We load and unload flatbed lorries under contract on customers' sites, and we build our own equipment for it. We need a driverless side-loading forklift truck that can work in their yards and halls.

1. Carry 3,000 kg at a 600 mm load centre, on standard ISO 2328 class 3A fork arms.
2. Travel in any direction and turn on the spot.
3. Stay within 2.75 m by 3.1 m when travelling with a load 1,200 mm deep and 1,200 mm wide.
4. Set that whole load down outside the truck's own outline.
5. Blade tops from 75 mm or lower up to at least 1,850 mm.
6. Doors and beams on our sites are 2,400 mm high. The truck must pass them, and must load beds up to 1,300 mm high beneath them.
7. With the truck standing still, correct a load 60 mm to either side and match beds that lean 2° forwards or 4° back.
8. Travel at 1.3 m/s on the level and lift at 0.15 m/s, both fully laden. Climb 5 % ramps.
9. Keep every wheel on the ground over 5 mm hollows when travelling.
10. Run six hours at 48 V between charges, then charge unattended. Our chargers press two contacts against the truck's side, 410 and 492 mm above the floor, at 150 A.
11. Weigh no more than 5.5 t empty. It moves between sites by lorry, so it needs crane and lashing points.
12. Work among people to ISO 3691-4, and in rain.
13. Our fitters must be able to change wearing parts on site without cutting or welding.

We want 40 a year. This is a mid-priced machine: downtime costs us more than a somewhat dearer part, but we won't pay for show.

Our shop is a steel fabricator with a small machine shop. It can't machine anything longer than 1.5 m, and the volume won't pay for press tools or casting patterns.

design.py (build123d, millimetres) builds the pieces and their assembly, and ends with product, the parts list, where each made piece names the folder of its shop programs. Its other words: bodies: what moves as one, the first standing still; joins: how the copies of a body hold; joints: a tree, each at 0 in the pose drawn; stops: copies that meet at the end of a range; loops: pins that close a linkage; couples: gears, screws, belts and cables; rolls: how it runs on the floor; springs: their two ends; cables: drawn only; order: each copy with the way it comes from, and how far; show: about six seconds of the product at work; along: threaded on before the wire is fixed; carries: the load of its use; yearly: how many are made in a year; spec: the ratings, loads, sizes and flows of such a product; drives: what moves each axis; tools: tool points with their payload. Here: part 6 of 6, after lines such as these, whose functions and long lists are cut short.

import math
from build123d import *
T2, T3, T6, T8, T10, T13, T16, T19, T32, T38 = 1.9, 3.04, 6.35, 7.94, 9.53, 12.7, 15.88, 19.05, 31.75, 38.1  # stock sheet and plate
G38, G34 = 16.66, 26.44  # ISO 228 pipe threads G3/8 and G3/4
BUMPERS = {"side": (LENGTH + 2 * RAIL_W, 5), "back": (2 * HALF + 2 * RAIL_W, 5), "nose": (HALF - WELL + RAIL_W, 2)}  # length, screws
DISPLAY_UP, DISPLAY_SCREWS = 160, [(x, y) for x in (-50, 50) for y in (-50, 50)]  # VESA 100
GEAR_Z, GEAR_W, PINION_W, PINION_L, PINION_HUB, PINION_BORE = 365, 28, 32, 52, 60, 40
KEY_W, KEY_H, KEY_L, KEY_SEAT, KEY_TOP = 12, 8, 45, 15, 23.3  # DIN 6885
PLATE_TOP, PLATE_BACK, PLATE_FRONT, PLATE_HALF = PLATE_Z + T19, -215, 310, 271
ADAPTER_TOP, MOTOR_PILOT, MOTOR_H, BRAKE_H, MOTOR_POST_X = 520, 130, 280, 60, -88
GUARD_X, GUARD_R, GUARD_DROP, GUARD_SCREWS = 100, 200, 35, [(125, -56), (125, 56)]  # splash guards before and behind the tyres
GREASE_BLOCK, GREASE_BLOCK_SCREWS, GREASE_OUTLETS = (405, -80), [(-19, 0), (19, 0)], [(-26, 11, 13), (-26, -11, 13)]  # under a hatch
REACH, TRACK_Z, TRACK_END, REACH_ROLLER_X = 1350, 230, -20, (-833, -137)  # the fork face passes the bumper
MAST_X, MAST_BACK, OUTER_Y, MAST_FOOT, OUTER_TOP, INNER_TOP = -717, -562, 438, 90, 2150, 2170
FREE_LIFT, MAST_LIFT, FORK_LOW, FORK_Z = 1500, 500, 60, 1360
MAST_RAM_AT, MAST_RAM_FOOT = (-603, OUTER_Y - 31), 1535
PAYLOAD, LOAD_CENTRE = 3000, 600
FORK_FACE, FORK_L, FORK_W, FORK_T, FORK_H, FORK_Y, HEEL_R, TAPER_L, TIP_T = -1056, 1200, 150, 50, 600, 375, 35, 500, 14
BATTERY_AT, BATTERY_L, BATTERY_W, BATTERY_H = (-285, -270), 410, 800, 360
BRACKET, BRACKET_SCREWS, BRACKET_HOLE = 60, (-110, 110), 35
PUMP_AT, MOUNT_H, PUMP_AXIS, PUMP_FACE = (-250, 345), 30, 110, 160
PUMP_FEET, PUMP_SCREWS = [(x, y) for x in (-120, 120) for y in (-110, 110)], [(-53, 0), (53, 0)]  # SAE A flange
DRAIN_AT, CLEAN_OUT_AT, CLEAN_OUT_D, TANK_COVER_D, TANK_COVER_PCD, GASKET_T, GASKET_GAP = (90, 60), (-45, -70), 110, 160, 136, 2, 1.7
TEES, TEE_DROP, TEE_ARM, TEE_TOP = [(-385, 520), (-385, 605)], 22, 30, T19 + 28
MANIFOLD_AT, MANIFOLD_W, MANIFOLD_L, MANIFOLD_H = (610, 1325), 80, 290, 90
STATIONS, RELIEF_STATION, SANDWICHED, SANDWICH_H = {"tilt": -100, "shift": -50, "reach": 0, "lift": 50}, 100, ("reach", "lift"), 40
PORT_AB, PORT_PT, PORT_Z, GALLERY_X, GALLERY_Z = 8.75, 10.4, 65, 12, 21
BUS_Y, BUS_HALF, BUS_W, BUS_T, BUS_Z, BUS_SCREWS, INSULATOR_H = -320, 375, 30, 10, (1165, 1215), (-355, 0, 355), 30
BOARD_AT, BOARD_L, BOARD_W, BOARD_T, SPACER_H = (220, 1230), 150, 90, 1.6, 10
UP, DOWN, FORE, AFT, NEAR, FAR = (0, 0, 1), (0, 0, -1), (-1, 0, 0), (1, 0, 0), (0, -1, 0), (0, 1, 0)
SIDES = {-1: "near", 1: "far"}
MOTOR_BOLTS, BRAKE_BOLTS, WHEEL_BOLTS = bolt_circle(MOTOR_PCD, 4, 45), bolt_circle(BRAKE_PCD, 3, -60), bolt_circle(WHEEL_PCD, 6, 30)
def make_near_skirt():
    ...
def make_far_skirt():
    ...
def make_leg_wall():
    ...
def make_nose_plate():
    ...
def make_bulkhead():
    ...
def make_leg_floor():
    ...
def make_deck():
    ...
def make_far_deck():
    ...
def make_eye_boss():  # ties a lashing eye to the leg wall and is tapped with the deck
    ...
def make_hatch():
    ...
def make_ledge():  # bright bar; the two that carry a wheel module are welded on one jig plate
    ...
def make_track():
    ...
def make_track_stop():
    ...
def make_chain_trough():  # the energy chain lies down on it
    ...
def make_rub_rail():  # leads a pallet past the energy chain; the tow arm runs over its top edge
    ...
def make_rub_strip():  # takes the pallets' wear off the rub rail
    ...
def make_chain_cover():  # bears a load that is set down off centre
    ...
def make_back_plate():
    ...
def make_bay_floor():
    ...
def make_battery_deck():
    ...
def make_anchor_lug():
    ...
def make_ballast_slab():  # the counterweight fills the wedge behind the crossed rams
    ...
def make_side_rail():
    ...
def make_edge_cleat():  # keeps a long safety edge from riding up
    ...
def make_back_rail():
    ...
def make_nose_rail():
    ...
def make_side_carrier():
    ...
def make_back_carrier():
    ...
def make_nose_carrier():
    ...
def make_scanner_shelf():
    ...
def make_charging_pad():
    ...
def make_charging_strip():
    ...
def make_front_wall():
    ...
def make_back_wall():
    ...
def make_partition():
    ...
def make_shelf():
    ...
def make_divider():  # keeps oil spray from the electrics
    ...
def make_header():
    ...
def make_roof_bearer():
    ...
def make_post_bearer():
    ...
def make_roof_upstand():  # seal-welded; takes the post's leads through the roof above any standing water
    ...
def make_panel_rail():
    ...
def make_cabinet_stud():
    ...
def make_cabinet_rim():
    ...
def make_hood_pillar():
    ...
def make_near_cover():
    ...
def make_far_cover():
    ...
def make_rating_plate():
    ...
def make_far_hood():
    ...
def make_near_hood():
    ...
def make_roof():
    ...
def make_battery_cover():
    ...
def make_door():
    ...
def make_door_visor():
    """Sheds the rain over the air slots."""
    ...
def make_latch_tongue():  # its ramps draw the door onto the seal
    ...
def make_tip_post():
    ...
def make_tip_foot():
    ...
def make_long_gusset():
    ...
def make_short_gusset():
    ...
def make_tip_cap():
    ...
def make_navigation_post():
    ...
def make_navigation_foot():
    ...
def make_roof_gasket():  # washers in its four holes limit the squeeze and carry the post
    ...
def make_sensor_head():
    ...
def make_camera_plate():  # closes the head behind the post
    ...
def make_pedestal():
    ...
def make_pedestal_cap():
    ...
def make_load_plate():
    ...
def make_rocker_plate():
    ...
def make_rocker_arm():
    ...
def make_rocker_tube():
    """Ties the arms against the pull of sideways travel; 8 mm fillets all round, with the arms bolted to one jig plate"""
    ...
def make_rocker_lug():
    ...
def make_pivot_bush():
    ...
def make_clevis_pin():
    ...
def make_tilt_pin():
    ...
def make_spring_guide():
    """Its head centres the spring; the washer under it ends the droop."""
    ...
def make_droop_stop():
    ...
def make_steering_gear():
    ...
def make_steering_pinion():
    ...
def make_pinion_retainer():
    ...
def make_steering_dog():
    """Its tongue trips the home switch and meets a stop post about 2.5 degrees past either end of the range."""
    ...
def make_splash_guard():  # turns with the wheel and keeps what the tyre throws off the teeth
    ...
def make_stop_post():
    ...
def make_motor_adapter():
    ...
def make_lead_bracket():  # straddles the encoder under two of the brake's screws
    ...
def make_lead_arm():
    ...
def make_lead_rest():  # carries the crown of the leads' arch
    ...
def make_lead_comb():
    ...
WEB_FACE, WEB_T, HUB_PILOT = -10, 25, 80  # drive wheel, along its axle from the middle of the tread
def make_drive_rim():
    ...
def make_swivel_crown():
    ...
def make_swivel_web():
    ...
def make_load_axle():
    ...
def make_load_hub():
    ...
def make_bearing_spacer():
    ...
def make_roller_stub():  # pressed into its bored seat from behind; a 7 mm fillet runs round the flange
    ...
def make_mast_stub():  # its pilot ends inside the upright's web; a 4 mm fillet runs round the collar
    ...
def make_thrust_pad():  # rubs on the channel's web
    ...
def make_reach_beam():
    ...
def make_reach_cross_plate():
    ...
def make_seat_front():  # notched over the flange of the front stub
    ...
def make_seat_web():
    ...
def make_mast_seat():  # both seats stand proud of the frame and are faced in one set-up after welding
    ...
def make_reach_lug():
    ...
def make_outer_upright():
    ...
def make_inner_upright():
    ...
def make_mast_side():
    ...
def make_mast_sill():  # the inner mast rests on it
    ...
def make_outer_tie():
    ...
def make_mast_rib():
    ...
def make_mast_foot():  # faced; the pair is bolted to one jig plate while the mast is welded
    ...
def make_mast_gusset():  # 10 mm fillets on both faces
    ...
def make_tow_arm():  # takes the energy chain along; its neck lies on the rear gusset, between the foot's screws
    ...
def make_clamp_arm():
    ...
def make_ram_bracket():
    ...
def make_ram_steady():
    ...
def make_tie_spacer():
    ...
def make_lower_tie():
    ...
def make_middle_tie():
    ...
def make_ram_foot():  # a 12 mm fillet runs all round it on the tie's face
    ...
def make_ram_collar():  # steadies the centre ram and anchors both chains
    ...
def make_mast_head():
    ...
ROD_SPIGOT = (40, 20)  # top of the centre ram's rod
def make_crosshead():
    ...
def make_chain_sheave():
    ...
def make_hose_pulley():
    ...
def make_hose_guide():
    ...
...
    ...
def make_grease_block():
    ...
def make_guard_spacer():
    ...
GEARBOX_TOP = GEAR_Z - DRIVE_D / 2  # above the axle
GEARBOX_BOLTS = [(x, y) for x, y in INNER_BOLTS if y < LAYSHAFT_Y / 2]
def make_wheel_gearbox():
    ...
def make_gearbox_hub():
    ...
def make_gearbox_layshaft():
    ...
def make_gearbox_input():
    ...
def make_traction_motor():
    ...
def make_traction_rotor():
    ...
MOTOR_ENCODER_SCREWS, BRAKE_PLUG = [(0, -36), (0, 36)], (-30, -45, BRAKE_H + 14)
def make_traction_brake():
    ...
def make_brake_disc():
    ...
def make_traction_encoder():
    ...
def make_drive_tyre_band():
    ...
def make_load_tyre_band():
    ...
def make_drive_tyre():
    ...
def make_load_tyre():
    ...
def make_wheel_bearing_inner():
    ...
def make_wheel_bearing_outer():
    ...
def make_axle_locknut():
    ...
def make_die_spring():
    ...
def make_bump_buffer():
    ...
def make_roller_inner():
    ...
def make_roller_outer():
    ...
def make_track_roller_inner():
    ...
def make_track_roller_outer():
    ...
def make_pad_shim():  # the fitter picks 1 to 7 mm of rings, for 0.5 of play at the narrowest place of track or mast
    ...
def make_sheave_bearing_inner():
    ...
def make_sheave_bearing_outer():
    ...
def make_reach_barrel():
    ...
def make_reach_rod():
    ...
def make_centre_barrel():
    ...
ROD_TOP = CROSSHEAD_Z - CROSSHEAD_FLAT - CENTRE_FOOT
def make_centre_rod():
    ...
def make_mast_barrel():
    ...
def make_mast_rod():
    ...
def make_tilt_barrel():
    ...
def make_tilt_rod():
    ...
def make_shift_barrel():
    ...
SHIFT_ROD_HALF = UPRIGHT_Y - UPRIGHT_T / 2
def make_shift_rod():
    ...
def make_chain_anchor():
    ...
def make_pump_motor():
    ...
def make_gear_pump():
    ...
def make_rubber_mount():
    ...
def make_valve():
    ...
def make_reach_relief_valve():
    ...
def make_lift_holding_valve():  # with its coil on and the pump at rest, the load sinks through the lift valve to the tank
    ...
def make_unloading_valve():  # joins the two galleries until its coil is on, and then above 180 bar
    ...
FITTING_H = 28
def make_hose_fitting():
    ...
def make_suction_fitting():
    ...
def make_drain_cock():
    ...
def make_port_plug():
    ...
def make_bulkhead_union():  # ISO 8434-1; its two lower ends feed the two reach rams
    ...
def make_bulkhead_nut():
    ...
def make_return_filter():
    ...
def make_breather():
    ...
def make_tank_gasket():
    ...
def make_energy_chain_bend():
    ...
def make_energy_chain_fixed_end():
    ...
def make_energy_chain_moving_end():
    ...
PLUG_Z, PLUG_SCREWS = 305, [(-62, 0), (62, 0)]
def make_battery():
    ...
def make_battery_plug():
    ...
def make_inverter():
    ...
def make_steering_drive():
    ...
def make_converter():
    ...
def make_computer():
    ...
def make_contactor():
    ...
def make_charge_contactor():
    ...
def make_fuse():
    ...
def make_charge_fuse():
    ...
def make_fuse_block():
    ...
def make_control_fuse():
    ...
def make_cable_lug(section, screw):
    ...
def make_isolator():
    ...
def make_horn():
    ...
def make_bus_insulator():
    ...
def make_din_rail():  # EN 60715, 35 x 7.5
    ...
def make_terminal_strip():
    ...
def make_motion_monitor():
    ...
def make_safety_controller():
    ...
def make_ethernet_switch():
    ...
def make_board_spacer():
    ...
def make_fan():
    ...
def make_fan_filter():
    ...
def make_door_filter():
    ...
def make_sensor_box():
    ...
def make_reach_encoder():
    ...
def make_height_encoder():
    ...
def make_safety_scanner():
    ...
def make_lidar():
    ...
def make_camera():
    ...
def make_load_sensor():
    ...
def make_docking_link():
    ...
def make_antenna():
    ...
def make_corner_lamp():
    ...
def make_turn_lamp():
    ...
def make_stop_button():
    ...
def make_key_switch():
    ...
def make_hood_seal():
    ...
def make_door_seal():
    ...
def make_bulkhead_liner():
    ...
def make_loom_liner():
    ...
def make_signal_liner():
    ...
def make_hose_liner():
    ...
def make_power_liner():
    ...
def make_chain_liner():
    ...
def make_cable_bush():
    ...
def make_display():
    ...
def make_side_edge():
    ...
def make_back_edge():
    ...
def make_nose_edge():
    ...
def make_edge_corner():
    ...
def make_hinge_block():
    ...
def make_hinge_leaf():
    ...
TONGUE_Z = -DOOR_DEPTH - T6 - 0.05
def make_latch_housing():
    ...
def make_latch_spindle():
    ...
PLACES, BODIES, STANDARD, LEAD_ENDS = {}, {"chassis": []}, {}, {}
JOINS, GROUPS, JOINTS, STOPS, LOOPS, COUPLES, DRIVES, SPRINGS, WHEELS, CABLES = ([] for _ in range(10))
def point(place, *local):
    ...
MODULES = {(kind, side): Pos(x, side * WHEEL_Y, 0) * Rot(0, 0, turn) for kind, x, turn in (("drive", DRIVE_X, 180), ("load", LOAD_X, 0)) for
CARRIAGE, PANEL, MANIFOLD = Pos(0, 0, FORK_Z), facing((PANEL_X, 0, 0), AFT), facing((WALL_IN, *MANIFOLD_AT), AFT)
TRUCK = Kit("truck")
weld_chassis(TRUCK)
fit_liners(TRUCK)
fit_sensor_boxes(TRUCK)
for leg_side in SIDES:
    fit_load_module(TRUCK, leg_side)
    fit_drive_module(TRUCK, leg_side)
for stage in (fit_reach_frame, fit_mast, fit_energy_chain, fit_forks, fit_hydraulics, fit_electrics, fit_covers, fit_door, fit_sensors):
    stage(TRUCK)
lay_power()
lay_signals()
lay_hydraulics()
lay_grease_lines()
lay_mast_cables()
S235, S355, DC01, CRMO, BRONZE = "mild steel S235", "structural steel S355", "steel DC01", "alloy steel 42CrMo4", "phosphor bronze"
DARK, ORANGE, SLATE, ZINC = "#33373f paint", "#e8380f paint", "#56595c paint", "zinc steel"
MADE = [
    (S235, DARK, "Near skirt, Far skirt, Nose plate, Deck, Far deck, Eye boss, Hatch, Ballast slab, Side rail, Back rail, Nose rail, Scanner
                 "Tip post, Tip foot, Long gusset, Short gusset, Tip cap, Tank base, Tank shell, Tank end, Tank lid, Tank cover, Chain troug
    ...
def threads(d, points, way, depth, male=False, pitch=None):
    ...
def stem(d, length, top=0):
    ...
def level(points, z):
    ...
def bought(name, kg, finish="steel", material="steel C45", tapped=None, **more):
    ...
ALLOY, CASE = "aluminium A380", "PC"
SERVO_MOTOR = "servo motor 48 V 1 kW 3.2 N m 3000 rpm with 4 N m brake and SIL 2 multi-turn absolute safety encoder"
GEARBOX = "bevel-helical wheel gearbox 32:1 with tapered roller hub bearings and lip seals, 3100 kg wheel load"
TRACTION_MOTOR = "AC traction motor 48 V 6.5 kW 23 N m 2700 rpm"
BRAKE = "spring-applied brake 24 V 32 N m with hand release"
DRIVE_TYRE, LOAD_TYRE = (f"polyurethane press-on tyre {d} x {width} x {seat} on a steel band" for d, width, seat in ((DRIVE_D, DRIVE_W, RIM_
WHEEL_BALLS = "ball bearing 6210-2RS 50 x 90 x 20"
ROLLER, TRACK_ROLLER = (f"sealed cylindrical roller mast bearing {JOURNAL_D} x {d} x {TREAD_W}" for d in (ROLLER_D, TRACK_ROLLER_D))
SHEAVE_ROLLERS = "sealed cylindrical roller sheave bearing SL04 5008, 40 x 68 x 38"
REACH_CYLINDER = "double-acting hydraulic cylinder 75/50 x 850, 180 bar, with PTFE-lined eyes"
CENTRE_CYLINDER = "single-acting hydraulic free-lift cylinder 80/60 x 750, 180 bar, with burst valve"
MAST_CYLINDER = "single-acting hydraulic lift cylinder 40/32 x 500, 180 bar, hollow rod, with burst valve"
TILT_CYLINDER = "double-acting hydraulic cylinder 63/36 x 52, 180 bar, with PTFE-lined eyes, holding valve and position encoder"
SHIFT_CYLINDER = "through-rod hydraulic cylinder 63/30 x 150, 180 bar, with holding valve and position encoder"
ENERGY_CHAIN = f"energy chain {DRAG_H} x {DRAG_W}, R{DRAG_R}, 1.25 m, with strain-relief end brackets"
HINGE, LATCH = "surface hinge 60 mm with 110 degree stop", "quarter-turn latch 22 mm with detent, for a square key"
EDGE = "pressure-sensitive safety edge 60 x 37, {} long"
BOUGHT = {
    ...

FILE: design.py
    "Pinion key": bought(f"parallel key DIN 6885 B {KEY_W} x {KEY_H} x {KEY_L}", 0.034),
    "Steering motor": bought(SERVO_MOTOR, 3, "black paint", ALLOY),
    "Steering rotor": bought(SERVO_MOTOR, 1.2),
    "Home switch": bought("inductive proximity switch M18, 24 V", 0.1, tapped=stem(18, PLATE_TOP - GEAR_Z - 3)),
    "Ring elbow": bought("long swivel elbow M6 for 6 mm grease line", 0.04, ZINC, tapped=stem(6, 7, RING_FACE)),
    "Gear nozzle": bought("grease nozzle M8 with swivel elbow for 6 mm line", 0.03, ZINC, tapped=stem(8, 10)),
    "Grease block": bought("two-point grease nipple block with 6 mm line connectors", 0.22, ZINC, tapped=threads(6, [(0, y, 24) for _, y, _ in GREASE_OUTLETS], DOWN, 8)),
    "Guard spacer": bought(f"hexagon spacer M8 x {GUARD_DROP}", 0.04, ZINC, tapped=stem(8, 12) + threads(8, [(0, 0, GUARD_DROP)], DOWN, 14)),
    "Wheel gearbox": bought(GEARBOX, 38, "black paint", "ductile iron", threads(12, level(GEARBOX_BOLTS, GEARBOX_TOP), DOWN, 19)),
    "Gearbox hub": bought(GEARBOX, 11, material=CRMO, tapped=threads(12, level(WHEEL_BOLTS, WEB_FACE), UP, 18)),
    "Gearbox layshaft": bought(GEARBOX, 1.7),
    "Gearbox input": bought(GEARBOX, 1.8),
    "Traction motor": bought(TRACTION_MOTOR, 30, "aluminium", ALLOY, threads(8, level(BRAKE_BOLTS, MOTOR_H), DOWN, 16)),
    "Traction rotor": bought(TRACTION_MOTOR, 16),
    "Traction brake": bought(BRAKE, 4, "black paint", tapped=threads(4, level(MOTOR_ENCODER_SCREWS, BRAKE_H), DOWN, 10)),
    "Brake disc": bought(BRAKE, 0.4),
    "Traction encoder": bought("hollow-shaft safety encoder 58 mm, 1024 lines, 24 V", 0.3, "black paint", ALLOY),
    "Drive tyre": bought(DRIVE_TYRE, 4.3, "#b5651d rubber", "TPU"),
    "Drive tyre band": bought(DRIVE_TYRE, 4.9, material=S355),
    "Load tyre": bought(LOAD_TYRE, 2.6, "#b5651d rubber", "TPU"),
    "Load tyre band": bought(LOAD_TYRE, 3.6, material=S355),
    "Wheel bearing outer": bought(WHEEL_BALLS, 0.28),
    "Wheel bearing inner": bought(WHEEL_BALLS, 0.18),
    "Axle locknut": bought("self-locking slotted nut M45 x 1.5", 0.12, tapped=threads(45, [(0, 0, 0)], UP, 10)),
    "Die spring": bought("die spring ISO 10243 63 x 127 free, heavy, 349 N/mm", 1.3, "red paint", "spring steel"),
    "Bump buffer": bought("polyurethane buffer 50 x 100 with M16 stud", 0.25, "#b5651d rubber", "TPU", stem(16, 25)),
    "Roller inner": bought(ROLLER, 0.55),
    "Roller outer": bought(ROLLER, 2.3),
    "Track roller inner": bought(TRACK_ROLLER, 0.55),
    "Track roller outer": bought(TRACK_ROLLER, 3.9),
    "Energy chain bend": bought(ENERGY_CHAIN, 1.1, "black plastic", "PA6-GF30"),
    **{f"Energy chain {end} end": bought(ENERGY_CHAIN, 0.06, "black plastic", "PA6-GF30") for end in ("fixed", "moving")},
    "Sheave bearing outer": bought(SHEAVE_ROLLERS, 0.3),
    "Sheave bearing inner": bought(SHEAVE_ROLLERS, 0.25),
    "Reach barrel": bought(REACH_CYLINDER, 16, "black paint"),
    "Reach rod": bought(REACH_CYLINDER, 18, "chrome"),
    "Centre barrel": bought(CENTRE_CYLINDER, 16, "black paint"),
    "Centre rod": bought(CENTRE_CYLINDER, 19, "chrome", tapped=threads(12, [(0, 0, ROD_TOP + ROD_SPIGOT[1])], DOWN, 26)),
    "Mast barrel": bought(MAST_CYLINDER, 3.6, ORANGE, tapped=threads(12, [(0, 0, 0)], UP, 17)),
    "Mast rod": bought(MAST_CYLINDER, 3, "chrome", tapped=threads(12, [(0, 0, INNER_TOP - MAST_RAM_FOOT)], DOWN, 20)),
    "Tilt barrel": bought(TILT_CYLINDER, 3.4, "black paint"),
    "Tilt rod": bought(TILT_CYLINDER, 2.7, "chrome"),
    "Shift barrel": bought(SHIFT_CYLINDER, 11, "black paint"),
    "Shift rod": bought(SHIFT_CYLINDER, 4.5, "chrome", tapped=threads(12, [(0, 0, SHIFT_ROD_HALF)], DOWN, 26) + threads(12, [(0, 0, -SHIFT_ROD_HALF)], UP, 26)),
    "Chain anchor": bought("leaf chain anchor bolt M20, a pair of them sold on 73 pitches of BL644", 0.4, "blackened steel", CRMO, stem(20, 76, 28)),
    "Pump motor": bought("AC pump motor 48 V 8.6 kW S3 15%", 42, "black paint", tapped=threads(10, [(x, PUMP_FACE, PUMP_AXIS) for x, _ in PUMP_SCREWS], NEAR, 22)),
    "Gear pump": bought("gear pump 14 cm3 SAE A with outlet check valve", 4, "aluminium", ALLOY),
    "Rubber mount": bought("rubber-metal mount 40 x 30 M10", 0.09, "black rubber", "rubber NR", stem(10, 15) + threads(10, [(0, 0, MOUNT_H)], DOWN, 14)),
    "Valve": bought("proportional 4/3 directional valve ISO 4401-03, 24 V 0.8 A", 2.1, "black paint"),
    "Reach relief valve": bought("sandwich valve ISO 4401-03: two pilot-operated checks, 95 bar relief on A", 1.6, ZINC),
    "Lift holding valve": bought("sandwich valve ISO 4401-03: normally closed solenoid lowering valve on A, 24 V 0.8 A, 30 l/min lowering regulator, hand lowering screw to T, CAN pressure sensor", 2.1, ZINC),
    "Unloading valve": bought("relief valve 180 bar from P to T with normally open solenoid unloading, ISO 4401-03, 24 V 0.8 A, 60 l/min", 1.9, ZINC),
    "Hose fitting": bought("stud fitting G3/8, 24 degree cone", 0.05, ZINC, tapped=stem(G38, 11)),
    "Suction fitting": bought("suction ball valve G3/4 with strainer and hose stem", 0.35, ZINC, tapped=stem(G34, T10)),
    "Drain cock": bought("drain ball valve G3/8 with hose stem", 0.17, ZINC, tapped=stem(G38, T10)),
    "Tank gasket": bought(f"clean-out cover gasket {TANK_COVER_D} x {CLEAN_OUT_D} x {GASKET_T}", 0.025, "black rubber", "rubber NBR"),
    "Port plug": bought("port plug G3/8", 0.025, ZINC, tapped=stem(G38, 11)),
    "Bulkhead union": bought("bulkhead tee ISO 8434-1 10L", 0.16, ZINC, tapped=threads(16, [(0, 0, 0)], UP, TEE_TOP, True, 1.5)),
    "Bulkhead nut": bought("bulkhead lock nut M16 x 1.5", 0.011, ZINC, tapped=threads(16, [(0, 0, 0)], UP, 6, pitch=1.5)),
    "Return filter": bought("tank-top return filter 10 um, 60 l/min", 0.9, "aluminium", ALLOY),
    "Breather": bought("filler breather G3/4 with dipstick", 0.1, "black plastic", "PA6", stem(G34, 12)),
    "Battery": bought("LiFePO4 battery 48 V 400 Ah, 600 A, with BMS protection, its own fuse and main contactor, key input, thermistors and CAN", 225, "black paint", S235,
                      threads(10, [(BATTERY_L / 2, y / 2, BRACKET_HOLE) for y in BRACKET_SCREWS], FORE, 18) + threads(5, [(x, BATTERY_W / 2, PLUG_Z) for x, _ in PLUG_SCREWS], NEAR, 12)),
    "Battery plug": bought("keyed battery connector 640 A with CAN and pilot contacts", 1.1, "grey plastic", CASE),
    "Inverter": bought("AC motor controller 48 V 450 A with its own 250 A fuse, CAN, brake output and safe torque off", 4.1, "black plastic", ALLOY),
    "Steering drive": bought("servo driver 48 V 60 A with CAN, brake output and safe torque off", 0.7, "black plastic", ALLOY),
    "Converter": bought("isolated DC converter 48 V to 24 V 600 W", 1.1, "aluminium", ALLOY),
    "Computer": bought("fanless navigation computer 24 V 60 W", 2.6, "dark grey paint", ALLOY),
    "Contactor": bought("line contactor 600 A with precharge, coil 24 V", 1.1, "black plastic", CASE),
    "Charge contactor": bought("charge contactor 200 A, coil 24 V", 0.6, "black plastic", CASE),
    "Fuse": bought("fuse 630 A in its holder", 0.3, "white plastic", CASE),
    "Charge fuse": bought("fuse 200 A in its holder", 0.2, "white plastic", CASE),
    "Fuse block": bought("covered fuse block 58 V, four fuses of 40 A", 0.25, "black plastic", CASE),
    "Control fuse": bought("fuse 58 V 30 A in its holder", 0.05, "black plastic", CASE),
    "Isolator": bought("battery isolator switch 600 A with insulated extension shaft and lockable knob", 0.8, "red plastic", CASE),
    "Key switch": bought("key switch 22 mm IP66, two contacts, 60 V 3 A", 0.08, "black plastic", CASE, stem(22, 14)),
    "Horn": bought("warning sounder 24 V 5 W", 0.2, "black plastic", CASE),
    "Bus insulator": bought("stand-off insulator 30 mm M8", 0.05, "red plastic", "bakelite", stem(8, 9) + threads(8, [(0, 0, INSULATOR_H)], DOWN, 13)),
    "DIN rail": bought("top-hat rail EN 60715 35 x 7.5", 0.19, ZINC, DC01),
    "Terminal strip": bought("fused terminal blocks, 32 ways", 0.4, "grey plastic", "PA6"),
    "Safety controller": bought("two-channel safety controller with safety fieldbus, 24 V 10 W", 0.7, "yellow plastic", CASE),
    "Motion monitor": bought("safe speed and position monitor PL d for six encoders and CANopen Safety, 24 V 6 W", 0.5, "yellow plastic", CASE),
    "Ethernet switch": bought("16-port PoE Ethernet switch with Wi-Fi client 24 V 15 W", 0.9, "blue plastic", CASE),
    "Board spacer": bought("hexagon spacer M3 x 10", 0.002, "brass", "brass C360", stem(3, 6) + threads(3, [(0, 0, SPACER_H)], DOWN, 7)),
    "Fan": bought("fan 120 x 25, 24 V 5 W", 0.16, "black plastic", CASE),
    "Fan filter": bought("fan guard 120 with G3 filter mat", 0.05, "black plastic", CASE),
    "Door filter": bought("self-adhesive open-cell filter mat 44 x 10", 0.02, "black rubber", "foam"),
    "Sensor box": bought("safety fieldbus I/O module IP67: 8 two-channel M12 sockets, bus and 24 V in and out", 0.5, "yellow plastic", CASE),
    "Reach encoder": bought("absolute draw-wire safety encoder 2 m, SIL 2, CANopen Safety, 24 V", 0.5, "blue paint", ALLOY),
    "Height encoder": bought("absolute draw-wire safety encoder 2 m, wire outlet at the top, SIL 2, CANopen Safety, 24 V", 0.5, "blue paint", ALLOY),
    "Safety scanner": bought("safety laser scanner 275 degrees, field sets switched over the safety fieldbus, 24 V 4 W", 0.7, "black plastic", ALLOY),
    "Lidar": bought("3D lidar 360 degrees, PoE 7 W", 0.27, "dark grey plastic", ALLOY),
    "Camera": bought("3D depth camera, PoE 6 W", 0.3, "dark grey plastic", ALLOY),
    "Load sensor": bought("laser distance sensor, CAN, 24 V 1 W", 0.06, "black plastic", CASE),
    "Docking link": bought("optical data link to the charger, 24 V 1 W IP67", 0.08, "grey plastic", CASE),
    "Antenna": bought("Wi-Fi antenna, M22 stud", 0.06, "white plastic", "ASA", stem(22, 14)),
    "Corner lamp": bought("green LED lamp 24 V 3 W IP67", 0.1, "#35f0a0 plastic", CASE),
    "Turn lamp": bought("amber LED lamp 24 V 3 W IP67", 0.1, "#f0b060 plastic", CASE),
    "Stop button": bought("emergency stop button 22 mm, two channels, 24 V", 0.07, "#a01018 plastic", CASE, stem(22, 14)),
    "Display": bought("touch display 10 inch IP65, 24 V 10 W, VESA 100", 1.1, "#e8f0f4 plastic", CASE, threads(4, level(DISPLAY_SCREWS, 0), UP, 9)),
    **{f"{kind.title()} edge": bought(EDGE.format(length), length / 900, "black rubber", "rubber EPDM") for kind, (length, _) in BUMPERS.items()},
    "Edge corner": bought("safety edge corner 90 degrees", 0.08, "black rubber", "rubber EPDM"),
    "Hinge leaf": bought(HINGE, 0.08, "black paint", "zinc"),
    "Hinge block": bought(HINGE, 0.2, "black paint", "zinc"),
    "Latch housing": bought(LATCH, 0.04, "black paint", "zinc", stem(22, 18)),
    "Latch spindle": bought(LATCH, 0.06, "black paint", "zinc", threads(5, [(0, 0, TONGUE_Z - 2.8)], UP, 9)),
}


def copies(name, piece):
    return [place * piece for place in PLACES[name]]


def outward(body="chassis"):
    """The joints, from the chassis out."""
    return [found for j in JOINTS if j["on"] == body for found in (j, *outward(j["moves"]))]


def steer(angle):
    return {f"{SIDES[side]} {kind} steering": angle for kind, side in MODULES}


if __name__ == "__main__":
    assembly = Compound(children=[
        *copies("Back plate", make_back_plate()),  # Back plate
        *copies("Anchor lug", make_anchor_lug()),  # Anchor lug
        *copies("Bay floor", make_bay_floor()),  # Bay floor
        *copies("Battery deck", make_battery_deck()),  # Battery deck
        *copies("Battery guide", make_battery_guide()),  # Battery guide
        *copies("Leg wall", make_leg_wall()),  # Leg wall
        *copies("Track", make_track()),  # Track
        *copies("Leg floor", make_leg_floor()),  # Leg floor
        *copies("Bulkhead", make_bulkhead()),  # Bulkhead
        *copies("Rocker lug", make_rocker_lug()),  # Rocker lug
        *copies("Ledge", make_ledge()),  # Ledge
        *copies("Near skirt", make_near_skirt()),  # Near skirt
        *copies("Nose plate", make_nose_plate()),  # Nose plate
        *copies("Deck", make_deck()),  # Deck
        *copies("Far deck", make_far_deck()),  # Far deck
        *copies("Eye boss", make_eye_boss()),  # Eye boss
        *copies("Chain trough", make_chain_trough()),  # Chain trough
        *copies("Rub rail", make_rub_rail()),  # Rub rail
        *copies("Far skirt", make_far_skirt()),  # Far skirt
        *copies("Front wall", make_front_wall()),  # Front wall
        *copies("Panel rail", make_panel_rail()),  # Panel rail
        *copies("Partition", make_partition()),  # Partition
        *copies("Shelf", make_shelf()),  # Shelf
        *copies("Divider", make_divider()),  # Divider
        *copies("Back wall", make_back_wall()),  # Back wall
        *copies("Header", make_header()),  # Header
        *copies("Roof bearer", make_roof_bearer()),  # Roof bearer
        *copies("Post bearer", make_post_bearer()),  # Post bearer
        *copies("Roof upstand", make_roof_upstand()),  # Roof upstand
        *copies("Lead arm", make_lead_arm()),  # Lead arm
        *copies("Lead rest", make_lead_rest()),  # Lead rest
        *copies("Cabinet stud", make_cabinet_stud()),  # Cabinet stud
        *copies("Cabinet rim", make_cabinet_rim()),  # Cabinet rim
        *copies("Hood pillar", make_hood_pillar()),  # Hood pillar
        *copies("Back rail", make_back_rail()),  # Back rail
        *copies("Side rail", make_side_rail()),  # Side rail
        *copies("Nose rail", make_nose_rail()),  # Nose rail
        *copies("Scanner shelf", make_scanner_shelf()),  # Scanner shelf
        *copies("Bulkhead liner", make_bulkhead_liner()),  # Bulkhead liner
        *copies("Loom liner", make_loom_liner()),  # Loom liner
        *copies("Chain liner", make_chain_liner()),  # Chain liner
        *copies("Signal liner", make_signal_liner()),  # Signal liner
        *copies("Hose liner", make_hose_liner()),  # Hose liner
        *copies("Power liner", make_power_liner()),  # Power liner
        *copies("Load plate", make_load_plate()),  # Load plate
        *copies("Slewing outer ring", make_slewing_outer_ring()),  # Slewing outer ring
        *copies("Slewing inner ring", make_slewing_inner_ring()),  # Slewing inner ring
        *copies("Steering reducer", make_steering_reducer()),  # Steering reducer
        *copies("Reducer output", make_reducer_output()),  # Reducer output
        *copies("Reducer input", make_reducer_input()),  # Reducer input
        *copies("Steering motor", make_steering_motor()),  # Steering motor
        *copies("Steering rotor", make_steering_rotor()),  # Steering rotor
        *copies("Pinion key", make_pinion_key()),  # Pinion key
        *copies("Steering pinion", make_steering_pinion()),  # Steering pinion
        *copies("Pinion retainer", make_pinion_retainer()),  # Pinion retainer
        *copies("Steering gear", make_steering_gear()),  # Steering gear
        *copies("Steering dog", make_steering_dog()),  # Steering dog
        *copies("Stop post", make_stop_post()),  # Stop post
        *copies("Home switch", make_home_switch()),  # Home switch
        *copies("Ring elbow", make_ring_elbow()),  # Ring elbow
        *copies("Gear nozzle", make_gear_nozzle()),  # Gear nozzle
        *copies("Grease block", make_grease_block()),  # Grease block
        *copies("Guard spacer", make_guard_spacer()),  # Guard spacer
        *copies("Splash guard", make_splash_guard()),  # Splash guard
        *copies("Swivel web", make_swivel_web()),  # Swivel web
        *copies("Swivel crown", make_swivel_crown()),  # Swivel crown
        *copies("Load axle", make_load_axle()),  # Load axle
        *copies("Load hub", make_load_hub()),  # Load hub
        *copies("Load tyre band", make_load_tyre_band()),  # Load tyre band
        *copies("Load tyre", make_load_tyre()),  # Load tyre
        *copies("Wheel bearing outer", make_wheel_bearing_outer()),  # Wheel bearing outer
        *copies("Wheel bearing inner", make_wheel_bearing_inner()),  # Wheel bearing inner
        *copies("Bearing spacer", make_bearing_spacer()),  # Bearing spacer
        *copies("Axle locknut", make_axle_locknut()),  # Axle locknut
        *copies("Rocker plate", make_rocker_plate()),  # Rocker plate
        *copies("Rocker tube", make_rocker_tube()),  # Rocker tube
        *copies("Rocker arm", make_rocker_arm()),  # Rocker arm
        *copies("Pivot bush", make_pivot_bush()),  # Pivot bush
        *copies("Grease nipple", make_grease_nipple()),  # Grease nipple
        *copies("Wheel gearbox", make_wheel_gearbox()),  # Wheel gearbox

        *copies("Gearbox hub", make_gearbox_hub()),  # Gearbox hub
        *copies("Gearbox layshaft", make_gearbox_layshaft()),  # Gearbox layshaft
        *copies("Gearbox input", make_gearbox_input()),  # Gearbox input
        *copies("Motor adapter", make_motor_adapter()),  # Motor adapter
        *copies("Drive rim", make_drive_rim()),  # Drive rim
        *copies("Drive tyre band", make_drive_tyre_band()),  # Drive tyre band
        *copies("Drive tyre", make_drive_tyre()),  # Drive tyre
        *copies("Die spring", make_die_spring()),  # Die spring
        *copies("Spring guide", make_spring_guide()),  # Spring guide
        *copies("Bump buffer", make_bump_buffer()),  # Bump buffer
        *copies("Clevis pin", make_clevis_pin()),  # Clevis pin
        *copies("Circlip 25", make_circlip(25)),  # Circlip 25
        *copies("Droop stop", make_droop_stop()),  # Droop stop
        *copies("Traction motor", make_traction_motor()),  # Traction motor
        *copies("Traction rotor", make_traction_rotor()),  # Traction rotor
        *copies("Traction brake", make_traction_brake()),  # Traction brake
        *copies("Brake disc", make_brake_disc()),  # Brake disc
        *copies("Traction encoder", make_traction_encoder()),  # Traction encoder
        *copies("Lead bracket", make_lead_bracket()),  # Lead bracket
        *copies("Lead comb", make_lead_comb()),  # Lead comb
        *copies("Reach cross plate", make_reach_cross_plate()),  # Reach cross plate
        *copies("Reach lug", make_reach_lug()),  # Reach lug
        *copies("Reach beam", make_reach_beam()),  # Reach beam
        *copies("Roller stub", make_roller_stub()),  # Roller stub
        *copies("Seat web", make_seat_web()),  # Seat web
        *copies("Seat front", make_seat_front()),  # Seat front
        *copies("Mast seat", make_mast_seat()),  # Mast seat
        *copies("Track roller inner", make_track_roller_inner()),  # Track roller inner
        *copies("Track roller outer", make_track_roller_outer()),  # Track roller outer
        *copies("Circlip 45", make_circlip(45)),  # Circlip 45
        *copies("Pad shim", make_pad_shim()),  # Pad shim
        *copies("Thrust pad", make_thrust_pad()),  # Thrust pad
        *copies("Reach barrel", make_reach_barrel()),  # Reach barrel
        *copies("Reach rod", make_reach_rod()),  # Reach rod
        *copies("Rub strip", make_rub_strip()),  # Rub strip
        *copies("Track stop", make_track_stop()),  # Track stop
        *copies("Ballast slab", make_ballast_slab()),  # Ballast slab
        *copies("Reach encoder", make_reach_encoder()),  # Reach encoder
        *copies("Mast sill", make_mast_sill()),  # Mast sill
        *copies("Outer upright", make_outer_upright()),  # Outer upright
        *copies("Mast side", make_mast_side()),  # Mast side
        *copies("Ram bracket", make_ram_bracket()),  # Ram bracket
        *copies("Ram steady", make_ram_steady()),  # Ram steady
        *copies("Mast foot", make_mast_foot()),  # Mast foot
        *copies("Mast gusset", make_mast_gusset()),  # Mast gusset
        *copies("Tow arm", make_tow_arm()),  # Tow arm
        *copies("Clamp arm", make_clamp_arm()),  # Clamp arm
        *copies("Outer tie", make_outer_tie()),  # Outer tie
        *copies("Mast rib", make_mast_rib()),  # Mast rib
        *copies("Mast barrel", make_mast_barrel()),  # Mast barrel
        *copies("Mast rod", make_mast_rod()),  # Mast rod
        *copies("Inner upright", make_inner_upright()),  # Inner upright
        *copies("Mast stub", make_mast_stub()),  # Mast stub
        *copies("Tie spacer", make_tie_spacer()),  # Tie spacer
        *copies("Lower tie", make_lower_tie()),  # Lower tie
        *copies("Middle tie", make_middle_tie()),  # Middle tie
        *copies("Ram foot", make_ram_foot()),  # Ram foot
        *copies("Ram collar", make_ram_collar()),  # Ram collar
        *copies("Mast head", make_mast_head()),  # Mast head
        *copies("Roller inner", make_roller_inner()),  # Roller inner
        *copies("Roller outer", make_roller_outer()),  # Roller outer
        *copies("Centre barrel", make_centre_barrel()),  # Centre barrel
        *copies("Centre rod", make_centre_rod()),  # Centre rod
        *copies("Crosshead", make_crosshead()),  # Crosshead
        *copies("Chain anchor", make_chain_anchor()),  # Chain anchor
        *copies("Chain sheave", make_chain_sheave()),  # Chain sheave
        *copies("Sheave bearing outer", make_sheave_bearing_outer()),  # Sheave bearing outer
        *copies("Sheave bearing inner", make_sheave_bearing_inner()),  # Sheave bearing inner
        *copies("Circlip 40", make_circlip(40)),  # Circlip 40
        *copies("Hose pulley", make_hose_pulley()),  # Hose pulley
        *copies("Carriage plate", make_carriage_plate()),  # Carriage plate
        *copies("Carriage rib", make_carriage_rib()),  # Carriage rib
        *copies("Tilt lug", make_tilt_lug()),  # Tilt lug
        *copies("Chain lug", make_chain_lug()),  # Chain lug
        *copies("Carriage cheek", make_carriage_cheek()),  # Carriage cheek
        *copies("Rod bush", make_rod_bush()),  # Rod bush
        *copies("Tilt barrel", make_tilt_barrel()),  # Tilt barrel
        *copies("Tilt rod", make_tilt_rod()),  # Tilt rod
        *copies("Tilt pin", make_tilt_pin()),  # Tilt pin
        *copies("Height encoder", make_height_encoder()),  # Height encoder
        *copies("Hose guide", make_hose_guide()),  # Hose guide
        *copies("Guide sleeve", make_guide_sleeve()),  # Guide sleeve
        *copies("Hose clamp", make_hose_clamp()),  # Hose clamp
        *copies("Energy chain bend", make_energy_chain_bend()),  # Energy chain bend
        *copies("Energy chain fixed end", make_energy_chain_fixed_end()),  # Energy chain fixed end
        *copies("Energy chain moving end", make_energy_chain_moving_end()),  # Energy chain moving end
        *copies("Chain cover", make_chain_cover()),  # Chain cover
        *copies("Shift barrel", make_shift_barrel()),  # Shift barrel
        *copies("Shift rod", make_shift_rod()),  # Shift rod
        *copies("Tilt link", make_tilt_link()),  # Tilt link
        *copies("Guide rod", make_guide_rod()),  # Guide rod
        *copies("Slide upright", make_slide_upright()),  # Slide upright
        *copies("Slide bush", make_slide_bush()),  # Slide bush
        *copies("Circlip 80", make_circlip(80)),  # Circlip 80
        *copies("Lower bar", make_lower_bar()),  # Lower bar
        *copies("Sensor bracket", make_sensor_bracket()),  # Sensor bracket
        *copies("Cable bush", make_cable_bush()),  # Cable bush
        *copies("Camera", make_camera()),  # Camera
        *copies("Load sensor", make_load_sensor()),  # Load sensor
        *copies("Upper bar", make_upper_bar()),  # Upper bar
        *copies("Fork", make_fork()),  # Fork
        *copies("Lock guide", make_lock_guide()),  # Lock guide
        *copies("Lock pin", make_lock_pin()),  # Lock pin
        *copies("End plate", make_end_plate()),  # End plate
        *copies("Bulkhead union", make_bulkhead_union()),  # Bulkhead union
        *copies("Bulkhead nut", make_bulkhead_nut()),  # Bulkhead nut
        *copies("Rubber mount", make_rubber_mount()),  # Rubber mount
        *copies("Pump motor", make_pump_motor()),  # Pump motor
        *copies("Gear pump", make_gear_pump()),  # Gear pump
        *copies("Manifold", make_manifold()),  # Manifold
        *copies("Hose fitting", make_hose_fitting()),  # Hose fitting
        *copies("Port plug", make_port_plug()),  # Port plug
        *copies("Reach relief valve", make_reach_relief_valve()),  # Reach relief valve
        *copies("Lift holding valve", make_lift_holding_valve()),  # Lift holding valve
        *copies("Valve", make_valve()),  # Valve
        *copies("Unloading valve", make_unloading_valve()),  # Unloading valve
        *copies("Tank base", make_tank_base()),  # Tank base
        *copies("Tank shell", make_tank_shell()),  # Tank shell
        *copies("Tank end", make_tank_end()),  # Tank end
        *copies("Tank lid", make_tank_lid()),  # Tank lid
        *copies("Tank gasket", make_tank_gasket()),  # Tank gasket
        *copies("Tank cover", make_tank_cover()),  # Tank cover
        *copies("Return filter", make_return_filter()),  # Return filter
        *copies("Breather", make_breather()),  # Breather
        *copies("Suction fitting", make_suction_fitting()),  # Suction fitting
        *copies("Drain cock", make_drain_cock()),  # Drain cock
        *copies("Controller plate", make_controller_plate()),  # Controller plate
        *copies("Inverter", make_inverter()),  # Inverter
        *copies("Steering drive", make_steering_drive()),  # Steering drive
        *copies("Converter", make_converter()),  # Converter
        *copies("Computer", make_computer()),  # Computer
        *copies("Contactor", make_contactor()),  # Contactor
        *copies("Charge contactor", make_charge_contactor()),  # Charge contactor
        *copies("Fuse", make_fuse()),  # Fuse
        *copies("Charge fuse", make_charge_fuse()),  # Charge fuse
        *copies("Fuse block", make_fuse_block()),  # Fuse block
        *copies("Control fuse", make_control_fuse()),  # Control fuse
        *copies("Isolator", make_isolator()),  # Isolator
        *copies("Horn", make_horn()),  # Horn
        *copies("Bus insulator", make_bus_insulator()),  # Bus insulator
        *copies("Bus bar", make_bus_bar()),  # Bus bar
        *copies("Cable lug 185x12", make_cable_lug(185, 12)),  # Cable lug 185x12
        *copies("Cable lug 70x8", make_cable_lug(70, 8)),  # Cable lug 70x8
        *copies("Cable lug 35x8", make_cable_lug(35, 8)),  # Cable lug 35x8
        *copies("Cable lug 6x6", make_cable_lug(6, 6)),  # Cable lug 6x6
        *copies("DIN rail", make_din_rail()),  # DIN rail
        *copies("Terminal strip", make_terminal_strip()),  # Terminal strip
        *copies("Motion monitor", make_motion_monitor()),  # Motion monitor
        *copies("Safety controller", make_safety_controller()),  # Safety controller
        *copies("Ethernet switch", make_ethernet_switch()),  # Ethernet switch
        *copies("Board spacer", make_board_spacer()),  # Board spacer
        *copies("Valve board", make_valve_board()),  # Valve board
        *copies("Shroud pillar", make_shroud_pillar()),  # Shroud pillar
        *copies("Shroud", make_shroud()),  # Shroud
        *copies("Fan", make_fan()),  # Fan
        *copies("Fan filter", make_fan_filter()),  # Fan filter
        *copies("Sensor box", make_sensor_box()),  # Sensor box
        *copies("Battery", make_battery()),  # Battery
        *copies("Battery plug", make_battery_plug()),  # Battery plug
        *copies("Battery bracket", make_battery_bracket()),  # Battery bracket
        *copies("Charging pad", make_charging_pad()),  # Charging pad
        *copies("Charging strip", make_charging_strip()),  # Charging strip
        *copies("Pad sleeve", make_pad_sleeve()),  # Pad sleeve
        *copies("Docking link", make_docking_link()),  # Docking link
        *copies("Near cover", make_near_cover()),  # Near cover
        *copies("Stop button", make_stop_button()),  # Stop button
        *copies("Key switch", make_key_switch()),  # Key switch
        *copies("Panel nut", make_panel_nut()),  # Panel nut
        *copies("Rating plate", make_rating_plate()),  # Rating plate
        *copies("Hatch", make_hatch()),  # Hatch
        *copies("Lashing eye", make_lashing_eye()),  # Lashing eye
        *copies("Hood seal", make_hood_seal()),  # Hood seal
        *copies("Far cover", make_far_cover()),  # Far cover
        *copies("Near hood", make_near_hood()),  # Near hood
        *copies("Display", make_display()),  # Display
        *copies("Far hood", make_far_hood()),  # Far hood
        *copies("Hood sleeve", make_hood_sleeve()),  # Hood sleeve
        *copies("Roof", make_roof()),  # Roof
        *copies("Battery cover", make_battery_cover()),  # Battery cover
        *copies("Door seal", make_door_seal()),  # Door seal
        *copies("Door", make_door()),  # Door
        *copies("Door visor", make_door_visor()),  # Door visor
        *copies("Door filter", make_door_filter()),  # Door filter
        *copies("Hinge leaf", make_hinge_leaf()),  # Hinge leaf
        *copies("Hinge block", make_hinge_block()),  # Hinge block
        *copies("Latch housing", make_latch_housing()),  # Latch housing
        *copies("Latch spindle", make_latch_spindle()),  # Latch spindle
        *copies("Latch tongue", make_latch_tongue()),  # Latch tongue
        *copies("Tip foot", make_tip_foot()),  # Tip foot
        *copies("Tip post", make_tip_post()),  # Tip post
        *copies("Long gusset", make_long_gusset()),  # Long gusset
        *copies("Short gusset", make_short_gusset()),  # Short gusset
        *copies("Tip cap", make_tip_cap()),  # Tip cap
        *copies("Lidar", make_lidar()),  # Lidar
        *copies("Navigation foot", make_navigation_foot()),  # Navigation foot
        *copies("Navigation post", make_navigation_post()),  # Navigation post
        *copies("Sensor head", make_sensor_head()),  # Sensor head
        *copies("Pedestal", make_pedestal()),  # Pedestal
        *copies("Pedestal cap", make_pedestal_cap()),  # Pedestal cap
        *copies("Camera plate", make_camera_plate()),  # Camera plate
        *copies("Antenna", make_antenna()),  # Antenna
        *copies("Dowel", make_dowel()),  # Dowel
        *copies("Roof gasket", make_roof_gasket()),  # Roof gasket
        *copies("Bonded seal", make_bonded_seal()),  # Bonded seal
        *copies("Safety scanner", make_safety_scanner()),  # Safety scanner
        *copies("Corner lamp", make_corner_lamp()),  # Corner lamp
        *copies("Turn lamp", make_turn_lamp()),  # Turn lamp
        *copies("Back carrier", make_back_carrier()),  # Back carrier
        *copies("Back edge", make_back_edge()),  # Back edge
        *copies("Side carrier", make_side_carrier()),  # Side carrier
        *copies("Side edge", make_side_edge()),  # Side edge
        *copies("Nose carrier", make_nose_carrier()),  # Nose carrier
        *copies("Nose edge", make_nose_edge()),  # Nose edge
        *copies("Edge corner", make_edge_corner()),  # Edge corner
        *copies("Edge cleat", make_edge_cleat()),  # Edge cleat
        *copies("Button screw M4x6", make_button_screw(4, 6)),  # Button screw M4x6
        *copies("Button screw M4x10", make_button_screw(4, 10)),  # Button screw M4x10
        *copies("Button screw M5x8", make_button_screw(5, 8)),  # Button screw M5x8
        *copies("Button screw M5x10", make_button_screw(5, 10)),  # Button screw M5x10
        *copies("Button screw M5x12", make_button_screw(5, 12)),  # Button screw M5x12
        *copies("Button screw M6x10", make_button_screw(6, 10)),  # Button screw M6x10
        *copies("Button screw M6x12", make_button_screw(6, 12)),  # Button screw M6x12
        *copies("Button screw M8x12", make_button_screw(8, 12)),  # Button screw M8x12
        *copies("Button screw M8x25", make_button_screw(8, 25)),  # Button screw M8x25
        *copies("Cap screw M3x6", make_cap_screw(3, 6)),  # Cap screw M3x6
        *copies("Cap screw M4x40", make_cap_screw(4, 40)),  # Cap screw M4x40
        *copies("Cap screw M5x12", make_cap_screw(5, 12)),  # Cap screw M5x12
        *copies("Cap screw M5x16", make_cap_screw(5, 16)),  # Cap screw M5x16
        *copies("Cap screw M5x30", make_cap_screw(5, 30)),  # Cap screw M5x30
        *copies("Cap screw M5x50", make_cap_screw(5, 50)),  # Cap screw M5x50
        *copies("Cap screw M5x90", make_cap_screw(5, 90)),  # Cap screw M5x90
        *copies("Cap screw M6x16", make_cap_screw(6, 16)),  # Cap screw M6x16
        *copies("Cap screw M6x20", make_cap_screw(6, 20)),  # Cap screw M6x20
        *copies("Cap screw M6x70", make_cap_screw(6, 70)),  # Cap screw M6x70
        *copies("Cap screw M8x16", make_cap_screw(8, 16)),  # Cap screw M8x16
        *copies("Cap screw M8x20", make_cap_screw(8, 20)),  # Cap screw M8x20
        *copies("Cap screw M8x25", make_cap_screw(8, 25)),  # Cap screw M8x25
        *copies("Cap screw M8x40", make_cap_screw(8, 40)),  # Cap screw M8x40
        *copies("Cap screw M8x70", make_cap_screw(8, 70)),  # Cap screw M8x70
        *copies("Cap screw M8x80", make_cap_screw(8, 80)),  # Cap screw M8x80
        *copies("Cap screw M10x20", make_cap_screw(10, 20)),  # Cap screw M10x20
        *copies("Cap screw M10x25", make_cap_screw(10, 25)),  # Cap screw M10x25
        *copies("Cap screw M10x30", make_cap_screw(10, 30)),  # Cap screw M10x30
        *copies("Cap screw M12x30", make_cap_screw(12, 30)),  # Cap screw M12x30
        *copies("Cap screw M12x35", make_cap_screw(12, 35)),  # Cap screw M12x35
        *copies("Cap screw M12x40", make_cap_screw(12, 40)),  # Cap screw M12x40
        *copies("Cap screw M12x60", make_cap_screw(12, 60)),  # Cap screw M12x60
        *copies("Cap screw M12x70", make_cap_screw(12, 70)),  # Cap screw M12x70
        *copies("Cap screw M12x100", make_cap_screw(12, 100)),  # Cap screw M12x100
        *copies("Cap screw M12x110", make_cap_screw(12, 110)),  # Cap screw M12x110
        *copies("Cap screw M12x150", make_cap_screw(12, 150)),  # Cap screw M12x150
        *copies("Cap screw M16x40", make_cap_screw(16, 40)),  # Cap screw M16x40
        *copies("Cap screw M16x45", make_cap_screw(16, 45)),  # Cap screw M16x45
        *copies("Cap screw M16x110", make_cap_screw(16, 110)),  # Cap screw M16x110
        *copies("Cap screw M16x180", make_cap_screw(16, 180)),  # Cap screw M16x180
        *copies("Cap screw M16x300", make_cap_screw(16, 300)),  # Cap screw M16x300
        *copies("Cap screw M20x70", make_cap_screw(20, 70)),  # Cap screw M20x70
        *copies("Countersunk screw M5x10", make_countersunk_screw(5, 10)),  # Countersunk screw M5x10
        *copies("Countersunk screw M8x20", make_countersunk_screw(8, 20)),  # Countersunk screw M8x20
        *copies("Countersunk screw M8x30", make_countersunk_screw(8, 30)),  # Countersunk screw M8x30
        *copies("Nut M5", make_nut(5)),  # Nut M5
        *copies("Nut M8", make_nut(8)),  # Nut M8
        *copies("Nut M12", make_nut(12)),  # Nut M12
        *copies("Nut M20", make_nut(20)),  # Nut M20
        *copies("Set screw M8x25", make_set_screw(8, 25)),  # Set screw M8x25
        *copies("Set screw M10x20", make_set_screw(10, 20)),  # Set screw M10x20
        *copies("Washer M12", make_washer(12)),  # Washer M12
        *copies("Washer M20", make_washer(20)),  # Washer M20
    ])

product = {
    "name": "Omnidirectional side-loading forklift AGV robot",
    "yearly": 40,
    "pieces": {**{name: {"folder": name.lower().replace(" ", "_"), "material": material, "finish": finish} for material, finish, names in MADE for name in names.split(", ")}, **BOUGHT, **STANDARD},
    "bodies": BODIES,
    "joins": JOINS,  # welds are MAG; screws go in with medium thread lock, except at terminals and in plastic cases
    "joints": outward(),
    "stops": STOPS,
    "loops": LOOPS,
    "couples": COUPLES,
    "drives": DRIVES,
    "springs": SPRINGS,
    "rolls": {"along": FORE, "wheels": WHEELS},
    "tools": [{"on": f"Fork-{k + 1}", "at": (FORK_FACE - LOAD_CENTRE, side * FORK_Y, FORK_Z), "payload_kg": PAYLOAD / 2} for k, side in enumerate(SIDES)],
    #   The key switch on the far cover opens the battery's own contactor through the plug's pilot contacts, so that nothing outside the pack is live. The isolator is for service.
    #   Inverters 1 and 2 (450 A) > traction motors, inverter 3 > pump motor: each has its own 250 A fuse, 70 mm2 leads and three 50 mm2 phases.
    #   Traction brakes: a lead each to their inverter. Traction encoders: a lead each to the motion monitor, which hands the signal on to the inverter.
    #   Fuse block (4 x 40 A, 6 mm2) > steering drives 1 to 4 (60 A peak) > steering motors: one hybrid cable each, with brake and encoder pairs, and a lead from each encoder's safe channel to the motion monitor.
    #   Behind the isolator: control fuse (30 A, 6 mm2) > converter, so the controls are live whenever key and isolator are on.
    #   Behind the isolator: charge fuse (200 A) > charge contactor > charging strips (35 mm2, 150 A). The safety controller closes it only when docked, with the BMS's consent.
    # 24 V, 25 A: converter > fused terminal strip > computer, Ethernet switch, safety controller, motion monitor, and each leg's three sensor boxes in a row.
    #   Cabinet boxes: stop button, fan, display. Corner boxes: scanner, two safety edges, two lamps, steering home switch; at the tips also stop button and turn lamp, by the charging pad the docking link.
    # Ethernet, a lead each: computer, safety controller, display, four scanners, each leg's safety bus through its boxes, and with their supply three lidars and two cameras.
    # CAN 1: computer, valve board, steering drives, inverters, BMS. CAN 2, with 24 V: lift pressure sensor.
    # CANopen Safety, with 24 V, into the motion monitor and on to the computer: reach encoder; mast line to the height encoders, which also carries the tilt and shift encoders and load sensors.
    # The motion monitor gives the safety controller safe speed, steering angles, reach and height. From these it picks the scanners' fields and limits the speed (ISO 3691-4): 0.3 m/s with docking fields when lifted, no travel when reached out.
    # 24 V switched, 5 A: safety controller > valve board > eight valve coils of 0.8 A, one of each valve at a time; safety controller > lowering coil and unloading coil, 0.8 A each.
    #   The pump runs only while a ram is driven, at the speed that its flow asks for. The forks sink by their weight.
    # Stop buttons, edges and scanners feed both channels of the safety controller, which opens the contactor, takes torque and brake release away and cuts all valve coils.
    "cables": CABLES,
    "order": GROUPS + TRUCK.steps,
    "show": [
        {"light": True, "seconds": 0.2},
        {"move": {"roll": 500, "side shift": 60}, "seconds": 1},
        {"move": {"reach": REACH}, "seconds": 1.2},
        {"move": {"lift": FORK_LOW + FREE_LIFT - FORK_Z, "tilt": 3}, "seconds": 0.6},
        {"move": {"mast lift": 300, "side shift": 0}, "seconds": 0.6},
        {"move": {"reach": 0}, "seconds": 1},
        {"move": {"mast lift": 0, "roll": 0}, "seconds": 0.6},
        {"move": {"lift": -1050, **steer(90)}, "seconds": 1.3},
    ],
    "carries": [{"on": ["Fork-1", "Fork-2"], "newtons": round(9.81 * PAYLOAD)}],
    "spec": {"grams": 4910000, "volts": 48, "watts": 2200, "run_hours": 6,
             "flows": [{"of": "hydraulic oil", "bar": 180, "bore": 6, "in": point(MANIFOLD, -GALLERY_X, -MANIFOLD_L / 2 - FITTING_H + 3, GALLERY_Z),
                        "out": point(MANIFOLD, 0, STATIONS["lift"] - PORT_PT, MANIFOLD_H - 2)}]},
}
